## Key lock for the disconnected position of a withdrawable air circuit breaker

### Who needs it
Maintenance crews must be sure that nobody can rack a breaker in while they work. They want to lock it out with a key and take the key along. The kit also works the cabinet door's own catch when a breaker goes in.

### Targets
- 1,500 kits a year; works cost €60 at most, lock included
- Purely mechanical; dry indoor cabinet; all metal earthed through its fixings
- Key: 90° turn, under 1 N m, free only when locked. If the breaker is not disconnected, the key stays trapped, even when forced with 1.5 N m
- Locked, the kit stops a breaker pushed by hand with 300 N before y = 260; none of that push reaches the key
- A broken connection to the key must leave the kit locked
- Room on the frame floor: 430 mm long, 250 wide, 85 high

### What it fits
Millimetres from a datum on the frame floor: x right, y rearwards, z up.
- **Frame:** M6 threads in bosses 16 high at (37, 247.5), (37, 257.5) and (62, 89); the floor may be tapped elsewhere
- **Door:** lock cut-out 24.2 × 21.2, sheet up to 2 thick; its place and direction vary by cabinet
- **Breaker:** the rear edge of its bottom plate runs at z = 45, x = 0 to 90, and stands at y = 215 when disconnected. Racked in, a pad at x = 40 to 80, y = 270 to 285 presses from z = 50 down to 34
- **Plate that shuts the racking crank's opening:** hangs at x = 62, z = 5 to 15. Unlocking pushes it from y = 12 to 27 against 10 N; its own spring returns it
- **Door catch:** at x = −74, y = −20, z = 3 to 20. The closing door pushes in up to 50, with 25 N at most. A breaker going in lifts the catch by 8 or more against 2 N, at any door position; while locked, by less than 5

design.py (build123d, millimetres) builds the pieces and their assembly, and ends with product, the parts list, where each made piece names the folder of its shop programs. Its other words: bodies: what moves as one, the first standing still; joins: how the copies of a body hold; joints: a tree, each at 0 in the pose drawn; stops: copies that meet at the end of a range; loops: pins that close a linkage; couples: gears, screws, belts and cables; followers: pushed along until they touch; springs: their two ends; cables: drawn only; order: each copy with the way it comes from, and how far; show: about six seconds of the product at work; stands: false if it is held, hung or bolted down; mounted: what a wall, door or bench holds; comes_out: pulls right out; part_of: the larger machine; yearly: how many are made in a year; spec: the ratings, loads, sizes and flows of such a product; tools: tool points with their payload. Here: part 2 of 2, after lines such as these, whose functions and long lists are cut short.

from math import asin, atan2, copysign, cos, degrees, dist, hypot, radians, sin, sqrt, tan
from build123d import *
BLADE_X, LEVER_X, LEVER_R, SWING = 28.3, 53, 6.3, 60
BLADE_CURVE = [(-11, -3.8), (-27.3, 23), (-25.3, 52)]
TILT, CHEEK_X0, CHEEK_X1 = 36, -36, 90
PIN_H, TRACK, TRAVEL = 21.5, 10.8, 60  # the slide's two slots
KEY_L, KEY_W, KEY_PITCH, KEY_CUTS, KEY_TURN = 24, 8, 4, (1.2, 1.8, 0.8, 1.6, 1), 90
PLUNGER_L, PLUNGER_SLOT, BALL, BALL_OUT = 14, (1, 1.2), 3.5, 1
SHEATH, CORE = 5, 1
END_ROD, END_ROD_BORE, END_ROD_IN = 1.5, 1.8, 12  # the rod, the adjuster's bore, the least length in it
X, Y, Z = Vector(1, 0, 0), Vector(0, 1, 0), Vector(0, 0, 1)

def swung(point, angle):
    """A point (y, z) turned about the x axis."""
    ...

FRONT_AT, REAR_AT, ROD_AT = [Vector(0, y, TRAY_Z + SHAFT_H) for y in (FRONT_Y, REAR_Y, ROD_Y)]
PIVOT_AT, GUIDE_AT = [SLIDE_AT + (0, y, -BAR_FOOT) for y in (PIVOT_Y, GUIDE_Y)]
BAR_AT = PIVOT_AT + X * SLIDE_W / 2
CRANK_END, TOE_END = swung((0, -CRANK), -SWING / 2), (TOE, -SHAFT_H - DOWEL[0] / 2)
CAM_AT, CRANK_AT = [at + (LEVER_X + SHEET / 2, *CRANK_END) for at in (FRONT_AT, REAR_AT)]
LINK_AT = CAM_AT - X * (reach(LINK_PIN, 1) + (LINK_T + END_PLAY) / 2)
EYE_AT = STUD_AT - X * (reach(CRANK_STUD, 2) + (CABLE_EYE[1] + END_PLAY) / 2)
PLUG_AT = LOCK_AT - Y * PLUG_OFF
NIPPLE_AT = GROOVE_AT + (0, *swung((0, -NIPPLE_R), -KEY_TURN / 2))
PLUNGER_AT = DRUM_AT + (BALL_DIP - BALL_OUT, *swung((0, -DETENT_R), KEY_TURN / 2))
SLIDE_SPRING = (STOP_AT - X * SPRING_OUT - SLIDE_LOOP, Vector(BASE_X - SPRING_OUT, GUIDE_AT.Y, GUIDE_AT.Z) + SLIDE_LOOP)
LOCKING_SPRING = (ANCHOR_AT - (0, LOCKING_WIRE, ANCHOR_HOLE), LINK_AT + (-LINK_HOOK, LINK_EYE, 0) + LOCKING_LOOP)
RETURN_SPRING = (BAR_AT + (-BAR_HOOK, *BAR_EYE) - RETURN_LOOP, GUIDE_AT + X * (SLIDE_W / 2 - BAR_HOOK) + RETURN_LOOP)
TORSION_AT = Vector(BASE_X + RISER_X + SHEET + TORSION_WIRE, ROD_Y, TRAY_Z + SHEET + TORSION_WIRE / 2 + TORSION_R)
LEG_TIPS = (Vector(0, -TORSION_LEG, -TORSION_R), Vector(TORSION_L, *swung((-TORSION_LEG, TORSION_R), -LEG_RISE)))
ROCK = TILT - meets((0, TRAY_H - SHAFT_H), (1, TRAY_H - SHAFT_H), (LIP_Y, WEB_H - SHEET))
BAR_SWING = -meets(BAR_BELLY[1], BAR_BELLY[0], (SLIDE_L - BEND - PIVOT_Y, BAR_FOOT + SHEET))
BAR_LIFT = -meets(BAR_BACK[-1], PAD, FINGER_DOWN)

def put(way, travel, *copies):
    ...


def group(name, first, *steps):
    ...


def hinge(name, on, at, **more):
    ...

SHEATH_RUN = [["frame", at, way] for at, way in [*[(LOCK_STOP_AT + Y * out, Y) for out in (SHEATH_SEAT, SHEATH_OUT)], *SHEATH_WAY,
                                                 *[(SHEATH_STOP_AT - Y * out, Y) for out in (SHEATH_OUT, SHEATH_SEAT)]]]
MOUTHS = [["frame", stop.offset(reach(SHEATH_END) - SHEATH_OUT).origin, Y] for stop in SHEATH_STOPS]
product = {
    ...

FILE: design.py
    "joins": [
        ["Base-1", "Tray-1", "weld"], ["Notched bracket-1", "Tray-1", "weld"],  # spot welds, with a jig pin through both rod holes
        ["Cam pin-1", "Short lever-1", "press"], ["Crank stud-1", "Short lever-2", "press"], ["Stop pin-1", "Sensing blade-1", "press"],
        ["Link post-1", "Link-1", "stake"], ["Bar post-1", "Door bar-1", "stake"],
        ["Stop stud-1", "Base-1", "press"], ["Guide pin-1", "Slide-1", "press"],
    ],
    "joints": [
        hinge("plug", "frame", PLUG_AT, range=[0, KEY_TURN], holds_by=["Plunger ball-1", "Detent disc-1"]),
        {"name": "detent", "type": "slide", "on": "frame", "moves": "detent", "at": PLUNGER_AT, "axis": -X, "range": [0, BALL_OUT]},
        # the tumblers free the key only at 0, where the breaker is locked, and then hold the plug
        {"name": "key", "type": "slide", "on": "plug", "moves": "key", "at": PLUG_AT, "axis": X, "range": [0, KEY_L + 6], "comes_out": True},
        hinge("blade", "frame", REAR_AT, range=[0, SWING]),
        hinge("link", "blade", CRANK_AT),
        hinge("cam", "frame", FRONT_AT),
        hinge("rocker", "frame", ROD_AT, range=[0, ROCK], after={"plug": KEY_TURN}),  # the raised blade blocks it
        {"name": "slide", "type": "slide", "on": "frame", "moves": "slide", "at": PIVOT_AT, "axis": Y, "range": [0, TRAVEL]},
        hinge("bar", "slide", BAR_AT, range=[-BAR_SWING, 0]),
    ],
    "couples": [{"follows": "blade", "drive": "plug", "ratio": SWING / KEY_TURN, "cable": True}],  # the mean ratio of two cranks
    "loops": [{"between": ["link", "cam"], "at": LINK_AT, "axis": X}],
    "followers": [{"joint": "bar", "between": ["Door bar-1", "Rocker-1"], "toward": 1},
                  {"joint": "detent", "between": ["Plunger ball-1", "Detent disc-1"], "toward": -1}],
    "stops": [
        {"joint": "slide", "at": 0, "between": ["Slide-1", "Stop stud-1"]},
        {"joint": "slide", "at": TRAVEL, "between": ["Roller-2", "Base-1"]},
        *[{"joint": "rocker", "at": angle, "between": ["Rocker-1", "Tray-1"]} for angle in (0, ROCK)],
        {"joint": "bar", "at": 0, "between": ["Door bar-1", "Base-1"]},
        {"joint": "bar", "at": -BAR_SWING, "between": ["Door bar-1", "Slide-1"]},
        {"joint": "blade", "at": 0, "between": ["Stop pin-1", "Tray-1"]},
        {"joint": "blade", "at": SWING, "between": ["Sensing blade-1", "Tray-1"]},
    ],
    "springs": [
        {"copy": "Slide spring-1", "from": ["frame", SLIDE_SPRING[0]], "to": ["slide", SLIDE_SPRING[1]]},
        {"copy": "Locking spring-1", "from": ["frame", LOCKING_SPRING[0]], "to": ["link", LOCKING_SPRING[1]]},
        {"copy": "Return spring-1", "from": ["bar", RETURN_SPRING[0]], "to": ["slide", RETURN_SPRING[1]]},
        {"copy": "Rocker spring-1", "from": ["frame", TORSION_AT + LEG_TIPS[0]], "to": ["rocker", TORSION_AT + LEG_TIPS[1]]},
    ],
    "cables": [
        {"d": SHEATH, "finish": "black plastic", "through": SHEATH_RUN},
        {"d": CORE, "finish": "zinc steel", "through": [
            ["plug", NIPPLE_AT], MOUTHS[0], *SHEATH_RUN, MOUTHS[1], ["blade", EYE_AT]]},
        {"d": END_ROD, "finish": "stainless steel", "through": [
            ["plug", NIPPLE_AT], MOUTHS[0], ["frame", MOUTHS[0][1] + Y * END_ROD_IN, Y]]},
        {"d": END_ROD, "finish": "stainless steel", "through": [
            ["frame", MOUTHS[1][1] + Y * (2 * CRANK_END[0] - END_ROD_IN), Y], MOUTHS[1], ["blade", EYE_AT]]},
    ],
    "order": [
        {"put": ["Tray-1"]}, put(-Z, 20, "Notched bracket-1"), put(-Z, 40, "Base-1"),
        put(Z, 20, "Rocker spring-1"), {"put": ["Rocker-1"], "path": [(0, *swung((-20, 0), -TILT)), Z * 40]},
        put(X, 145, "Rocker rod-1"), put(-Z, 25, "Clip-3", "Clip-4", "Clip-5", "Clip-6"),
        group("cam", "Short lever-1", put(X, 15, "Cam pin-1")), group("crank", "Short lever-2", put(X, 15, "Crank stud-1")),
        group("linkage", "Link-1", put(-X, 10, "Link post-1"), put(X, 10, "@cam"), put(X, 10, "@crank"),
              put(-Z, 15, "Small clip-1", "Small clip-2")),
        group("blade", "Sensing blade-1", put(-X, 10, "Stop pin-1")),
        put(-Z, 30, "@linkage"), {"put": ["@blade"], "path": [Y * -8, Z * -80]}, put(X, 90, "Hexagon shaft-1", "Hexagon shaft-2"),
        put(Z, 15, "Clip-1", "Clip-2"), put(-Z, 20, "Locking spring-1"),
        put(X, 25, "Stop stud-1"), put(Z, 20, "Clip-7"),
        group("slide", "Slide-1", put(X, 50, "Guide pin-1")), {"put": ["@slide"], "path": [X * 21, Z * 45]},
        group("bar", "Door bar-1", put(-X, 10, "Bar post-1")), {"put": ["@bar"], "path": [Y * -25, Z * 50]},
        put(Z, 30, "Spacer-1", "Spacer-2"), put(Z, 35, "Yoke-1"), put(X, 45, "Pivot pin-1"),
        put(-X, 25, "Roller-1", "Roller-2"), put(Z, 20, "Clip-8", "Clip-9"), put(Z, 30, "Slide spring-1", "Return spring-1"),
        put(-Y, 40, "Lock bracket-1"), put(-X, 10, "Lock nut-1"),
        put(X, 10, "Plunger nut-1"), put(-X, 15, "Plunger body-1", "Plunger ball-1"), put(-X, 10, "Plunger nut-2"),
        group("drum", "Drum spacer-1", put(-X, 10, "Drum disc-1"), put(-X, 10, "Drum spacer-2", "Barrel nipple-1"), put(-X, 10, "Detent disc-1")),
        {"put": ["@drum"], "path": [X * 5, Y * -50]}, put(X, 40, "Lock barrel-1", "Lock plug-1"), put(-X, 10, "Drum nut-1"),
        group("lock end", "Sheath end-1", put(-Y, 30, "Jam nut-1"), put(-Y, 30, "Jam nut-2")), put(-Z, 20, "@lock end"),
        group("blade end", "Sheath end-2", put(Y, 30, "Jam nut-3"), put(Y, 30, "Jam nut-4")), put(-Z, 20, "@blade end"),
        put(X, 5, "Cable eye-1"), put(-Z, 10, "Small clip-3"), put(X, 30, "Key-1"),
    ],
    "show": [
        {"move": {"plug": KEY_TURN}, "seconds": 1.2}, {"move": {"rocker": ROCK}, "seconds": 0.7}, {"move": {"rocker": 0}, "seconds": 0.6},
        {"move": {"slide": TRAVEL}, "seconds": 0.8}, {"move": {"slide": 0}, "seconds": 0.7},
        {"move": {"plug": 0}, "seconds": 1.2}, {"move": {"key": KEY_L + 6}, "seconds": 0.8},
    ],
    "spec": {
        "size": [434, 235, None], "grams": 1618,
        "mates": [["Tray-1", "guide frame fixing bosses"], ["Base-1", "guide frame floor"], ["Lock barrel-1", "cabinet door"]],
        "swap": {"pull": X, "grip": "Key-1", "release": "plug", "live": False, "tools": False},  # the key; the kit itself is unbolted
        "work": [{"drive": "plug", "by": "finger", "out": "cam", "travel": SWING, "newtons": 150},  # N mm on a hinge: 10 N at the cam pin
                 {"drive": "rocker", "by": "hand", "out": "bar", "travel": BAR_LIFT, "newtons": 300}],  # N mm: 2 N at the nose, which lifts the door's catch
        "loads": [{"joint": "plug", "newton_metres": 1.5},
                  {"on": "Sensing blade-1", "newtons": 300, "way": Y, "at": REAR_AT + (BLADE_X, *BLADE_CURVE[1])}],  # a breaker pushed in by hand
    },
}
